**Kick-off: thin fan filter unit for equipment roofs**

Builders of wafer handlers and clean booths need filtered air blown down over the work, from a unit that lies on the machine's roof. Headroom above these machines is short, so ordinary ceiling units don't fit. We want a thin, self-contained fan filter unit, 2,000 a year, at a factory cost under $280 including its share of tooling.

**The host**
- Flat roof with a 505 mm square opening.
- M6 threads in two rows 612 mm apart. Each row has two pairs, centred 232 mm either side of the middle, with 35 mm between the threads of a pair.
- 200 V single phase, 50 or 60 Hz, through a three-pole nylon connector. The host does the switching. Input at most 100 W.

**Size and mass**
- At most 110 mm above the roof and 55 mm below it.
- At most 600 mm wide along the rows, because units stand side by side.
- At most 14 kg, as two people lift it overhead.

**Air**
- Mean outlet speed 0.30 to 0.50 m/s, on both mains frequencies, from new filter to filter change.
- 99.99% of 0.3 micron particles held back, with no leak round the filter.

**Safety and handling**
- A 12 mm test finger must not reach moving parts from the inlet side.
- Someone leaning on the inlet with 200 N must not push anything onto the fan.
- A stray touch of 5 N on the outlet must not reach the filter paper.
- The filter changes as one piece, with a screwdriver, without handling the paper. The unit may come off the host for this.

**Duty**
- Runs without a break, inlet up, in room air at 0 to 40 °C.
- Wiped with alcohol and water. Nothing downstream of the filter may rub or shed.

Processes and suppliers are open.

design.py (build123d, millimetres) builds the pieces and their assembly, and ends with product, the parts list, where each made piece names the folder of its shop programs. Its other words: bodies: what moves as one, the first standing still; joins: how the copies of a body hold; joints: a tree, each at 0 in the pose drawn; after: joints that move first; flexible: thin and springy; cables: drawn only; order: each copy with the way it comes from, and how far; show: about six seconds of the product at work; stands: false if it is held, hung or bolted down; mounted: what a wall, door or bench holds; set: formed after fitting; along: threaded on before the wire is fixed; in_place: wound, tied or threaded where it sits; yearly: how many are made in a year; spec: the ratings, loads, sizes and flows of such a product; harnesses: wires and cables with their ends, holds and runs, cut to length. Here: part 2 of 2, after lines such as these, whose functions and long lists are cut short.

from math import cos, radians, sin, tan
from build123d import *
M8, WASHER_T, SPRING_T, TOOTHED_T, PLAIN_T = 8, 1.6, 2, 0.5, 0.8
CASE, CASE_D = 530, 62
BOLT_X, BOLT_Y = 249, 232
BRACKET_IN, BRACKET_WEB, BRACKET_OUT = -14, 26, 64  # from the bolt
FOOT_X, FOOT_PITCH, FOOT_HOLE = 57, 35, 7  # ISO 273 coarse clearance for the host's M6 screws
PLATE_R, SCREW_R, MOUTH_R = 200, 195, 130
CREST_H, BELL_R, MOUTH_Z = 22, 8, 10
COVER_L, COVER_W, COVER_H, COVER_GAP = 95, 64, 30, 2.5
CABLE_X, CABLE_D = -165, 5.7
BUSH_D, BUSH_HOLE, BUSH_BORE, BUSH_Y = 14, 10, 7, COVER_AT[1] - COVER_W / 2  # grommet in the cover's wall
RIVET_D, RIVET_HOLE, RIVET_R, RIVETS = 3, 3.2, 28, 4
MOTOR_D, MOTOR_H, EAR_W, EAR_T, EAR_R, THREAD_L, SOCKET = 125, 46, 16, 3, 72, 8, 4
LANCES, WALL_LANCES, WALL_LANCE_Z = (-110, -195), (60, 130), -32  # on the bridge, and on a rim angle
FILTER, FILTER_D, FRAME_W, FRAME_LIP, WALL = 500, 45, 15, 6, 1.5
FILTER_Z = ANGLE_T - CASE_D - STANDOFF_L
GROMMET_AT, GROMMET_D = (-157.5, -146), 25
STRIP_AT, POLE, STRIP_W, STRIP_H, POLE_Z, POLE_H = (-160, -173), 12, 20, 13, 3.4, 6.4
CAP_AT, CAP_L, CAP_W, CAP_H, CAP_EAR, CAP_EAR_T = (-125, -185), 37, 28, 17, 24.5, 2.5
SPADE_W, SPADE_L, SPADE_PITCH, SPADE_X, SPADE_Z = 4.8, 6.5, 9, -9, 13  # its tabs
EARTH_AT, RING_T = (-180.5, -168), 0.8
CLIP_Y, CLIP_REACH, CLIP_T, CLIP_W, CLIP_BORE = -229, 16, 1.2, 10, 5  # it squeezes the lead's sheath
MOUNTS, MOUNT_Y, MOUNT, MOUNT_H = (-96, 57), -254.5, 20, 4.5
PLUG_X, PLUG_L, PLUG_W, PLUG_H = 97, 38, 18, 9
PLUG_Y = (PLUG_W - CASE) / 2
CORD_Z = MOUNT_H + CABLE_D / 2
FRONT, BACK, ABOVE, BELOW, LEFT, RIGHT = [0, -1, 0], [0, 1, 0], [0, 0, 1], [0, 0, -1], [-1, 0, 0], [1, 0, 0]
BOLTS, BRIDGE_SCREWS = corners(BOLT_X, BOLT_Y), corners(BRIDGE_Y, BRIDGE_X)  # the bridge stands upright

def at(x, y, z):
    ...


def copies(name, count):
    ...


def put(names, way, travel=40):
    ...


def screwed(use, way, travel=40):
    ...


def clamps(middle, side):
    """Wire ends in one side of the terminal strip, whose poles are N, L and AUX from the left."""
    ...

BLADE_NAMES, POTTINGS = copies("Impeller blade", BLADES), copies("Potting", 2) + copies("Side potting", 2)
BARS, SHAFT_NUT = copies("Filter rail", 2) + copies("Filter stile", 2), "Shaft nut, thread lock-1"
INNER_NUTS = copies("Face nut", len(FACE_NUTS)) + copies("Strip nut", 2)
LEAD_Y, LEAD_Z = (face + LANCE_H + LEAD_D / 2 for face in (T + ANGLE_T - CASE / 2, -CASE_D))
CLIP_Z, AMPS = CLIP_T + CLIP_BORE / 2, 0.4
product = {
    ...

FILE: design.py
    "order": [
        {"put": ["Case-1"]},
        *[{"put": [nut], "path": [[0, 20, 0], [-x / 4, 0, -y / 4], [0, 80, 0]]} for nut, (x, y) in zip(copies("Weld nut", 4), BOLTS)],
        put(INNER_NUTS, BACK, 80),
        *[{"group": f"rim {k}", "steps": [
            {"put": [f"Rim angle-{k}"]}, *[put(copies(name, 2 * k)[-2:], FRONT, 70) for name in ("Bridge nut", "Filter standoff")]]} for k in (1, 2)],
        put(["@rim 1"], BACK, 80), put(["@rim 2"], BACK, 80),  # the case is now welded, dressed and coated
        {"put": copies("Seam seal", 2), "in_place": "poured"},
        put(["Grommet-1", "Terminal strip-1", "Capacitor-1"], FRONT),
        put(copies("Strip washer", 2), FRONT), put(copies("Strip screw", 2), FRONT), *screwed("Capacitor", FRONT),
        {"group": "drive", "steps": [
            {"put": ["Bridge-1"]}, put(copies("Motor stud", 4), BACK), put(["Motor-1", "Motor shaft-1"], FRONT), put(copies("Motor nut", 4), FRONT, 100)]},
        put(["@drive"], BACK, 110), *screwed("Bridge", BACK),
        {"group": "impeller", "steps": [
            {"put": ["Impeller back plate-1"]}, put(["Hub-1"], BACK, 70), put(copies("Rivet", RIVETS), FRONT),
            put(BLADE_NAMES, FRONT, 60), put(["Impeller shroud-1"], FRONT)]},  # staked, then balanced whole on its bore to G6.3
        {"put": ["Key-1"], "path": [[10, 0, 0], [0, -40, 0]]},
        put(["@impeller"], FRONT, 80), put(["Shaft washer-1"], FRONT), put([SHAFT_NUT], FRONT),  # 5 N m: 40 MPa on the shaft's shoulder
        put(["Inlet plate-1"], FRONT), *screwed("Plate", FRONT),
        put(["Guard-1"], FRONT), *screwed("Guard", FRONT),
        put(["Lead grommet-1", "Cable clip-1", *copies("Tie mount", 2), "Plug-1"], FRONT), put(["Clip washer-1"], FRONT),
        # the earth and clip screws are tightened once the ring and the lead lie under them
        *screwed("Earth", FRONT), *screwed("Clip", FRONT),
        put(["Cover-1"], FRONT), *screwed("Cover", FRONT),
        {"group": "filter", "steps": [
            {"put": ["Filter rail-1"]}, put(copies("Filter stile", 2), ABOVE), put(["Corner screw-1", "Corner screw-2"], BELOW),
            put(["Screen-1"], ABOVE, FILTER), put(["Filter pack-1"], ABOVE, FILTER),
            put(["Filter rail-2"], ABOVE), put(["Corner screw-3", "Corner screw-4"], ABOVE),
            *[{"put": [resin], "in_place": "poured"} for resin in POTTINGS], put(["Filter gasket-1"], FRONT)]},
        put(["Host gasket-1"], BACK), put(["@filter"], BACK), *screwed("Filter", BACK, 70),
        *[put(copies(name, 4), FRONT, 100) for name in ("Bracket", "Washer", "Spring washer", "Bracket bolt")],
    ],
    "harnesses": [
        {"name": "Motor lead", "after": "Bridge screw-4",  # tied down before the wheel goes in, too short between ties to reach it
         "ends": {"motor": {"on": "Motor-1", "by": "lead", "at": at(0, -MOTOR_D / 2, LEAD_Z), "out": BELOW, "row": RIGHT, "pitch": 2},
                  "strip": clamps(0, ABOVE),  # L and AUX have twin ferrules, from which they go on to the capacitor
                  "cap": {"on": "Capacitor-1", "by": f"spade {SPADE_W}", "at": at(CAP_AT[0] + SPADE_X, CAP_AT[1] + CAP_W / 2 + SPADE_L, SPADE_Z),
                          "out": ABOVE, "row": LEFT, "pitch": SPADE_PITCH, "fitted_in_place": True}},
         "holds": {**{f"t{k}": {"tie": "Bridge-1", "at": at(0, y, LEAD_Z), "along": BELOW} for k, y in enumerate(LANCES, 1)},
                   **{f"t{k}": {"tie": "Rim angle-2", "at": at(-x, LEAD_Y, WALL_LANCE_Z), "along": LEFT} for k, x in enumerate(WALL_LANCES, 3)},
                   "grommet": {"by": "Grommet-1", "at": at(*GROMMET_AT, 0), "along": FRONT}},
         "runs": [{"via": ["motor", 48, "t1", 85.5, "t2", 103, at(-17, -238, -44), "t3", 70.5, "t4", 141, at(-155, -225, -32), at(-157, -165, -28), "grommet"],
                   "cover": "sleeve"}, ["grommet", 44, at(-159, -149, 18), "strip"], ["strip", 39, at(-147, -145, 10), "cap"]],
         "wires": [["N", "strip.1", "motor.1", "AWG20 white", AMPS], ["L", "strip.2", "motor.2", "AWG20 black", AMPS],
                   ["AUX", "strip.3", "motor.3", "AWG20 red", AMPS],
                   ["L", "strip.2", "cap.1", "AWG20 black", AMPS], ["AUX", "strip.3", "cap.2", "AWG20 red", AMPS]]},
        {"name": "Supply lead", "after": "Clip screw-1",
         "ends": {"plug": {"on": "Plug-1", "by": "lead", "at": at(PLUG_X, PLUG_Y, CORD_Z), "out": LEFT, "row": ABOVE},  # crimped contacts
                  "strip": clamps(-POLE / 2, BELOW),
                  "pe": {"on": "Earth screw-1", "by": "ring M4", "at": at(*EARTH_AT, TOOTHED_T), "out": BELOW, "row": FRONT},
                  "jacket": {"by": "strip", "at": at(CABLE_X, BUSH_Y + 5, BUSH_D / 2), "along": ABOVE}},
         "holds": {**{f"t{k}": {"tie": f"Tie mount-{k}", "at": at(x, MOUNT_Y, CORD_Z), "along": LEFT} for k, x in enumerate(MOUNTS, 1)},
                   "clip": {"by": "Cable clip-1", "at": at(CABLE_X, CLIP_Y, CLIP_Z), "along": ABOVE},
                   "wall": {"at": at(CABLE_X, BUSH_Y, BUSH_D / 2), "along": ABOVE}},  # the sleeve ends inside the grommet
         "runs": [["plug", 40.2, "t2", 153.3, "t1", 85, "clip"], {"via": ["clip", 28.3, "wall"], "cover": "grey sleeve"},
                  ["wall", 5, "jacket"], ["jacket", 10.3, "strip"], ["jacket", 27, "pe"]],
         "cables": [{"kind": "3x0.75 grey cable", "d": CABLE_D, "from": "plug", "to": "jacket",
                     "cores": [["L", "1", "1", "black", AMPS], ["N", "2", "2", "white", AMPS], ["PE", "3", "3", "green-yellow"]]}],
         "wires": [["L", "jacket.1", "strip.2", "0.75 mm2 black", AMPS], ["N", "jacket.2", "strip.1", "0.75 mm2 white", AMPS],
                   ["PE", "jacket.3", "pe.1", "0.75 mm2 green-yellow"]]},
    ],
    "spec": {"size": [2 * (BOLT_X + BRACKET_OUT), COVER_H - FILTER_Z + FILTER_D, CASE], "grams": 12000,
             "volts": 200, "watts": 85, "rpm": 1640, "range_c": [0, 40],  # at 60 Hz
             "mates": [*[[bracket, f"holes {FOOT_PITCH}"] for bracket in copies("Bracket", 4)], ["Host gasket-1", "roof opening 505 square"]],
             "flows": [{"of": "air", "bar": 0.002, "in": at(0, MOUTH_R - 20, CREST_H), "out": at(0, 0, FILTER_Z - FILTER_D + 3)}]},  # with a loaded filter
    "show": [{"move": {"fan": 1800}, "seconds": 6, "steady": True}],
    "stands": False,  # in use it lies inlet up, bolted to the host's roof
    "mounted": copies("Bracket", 4),
}
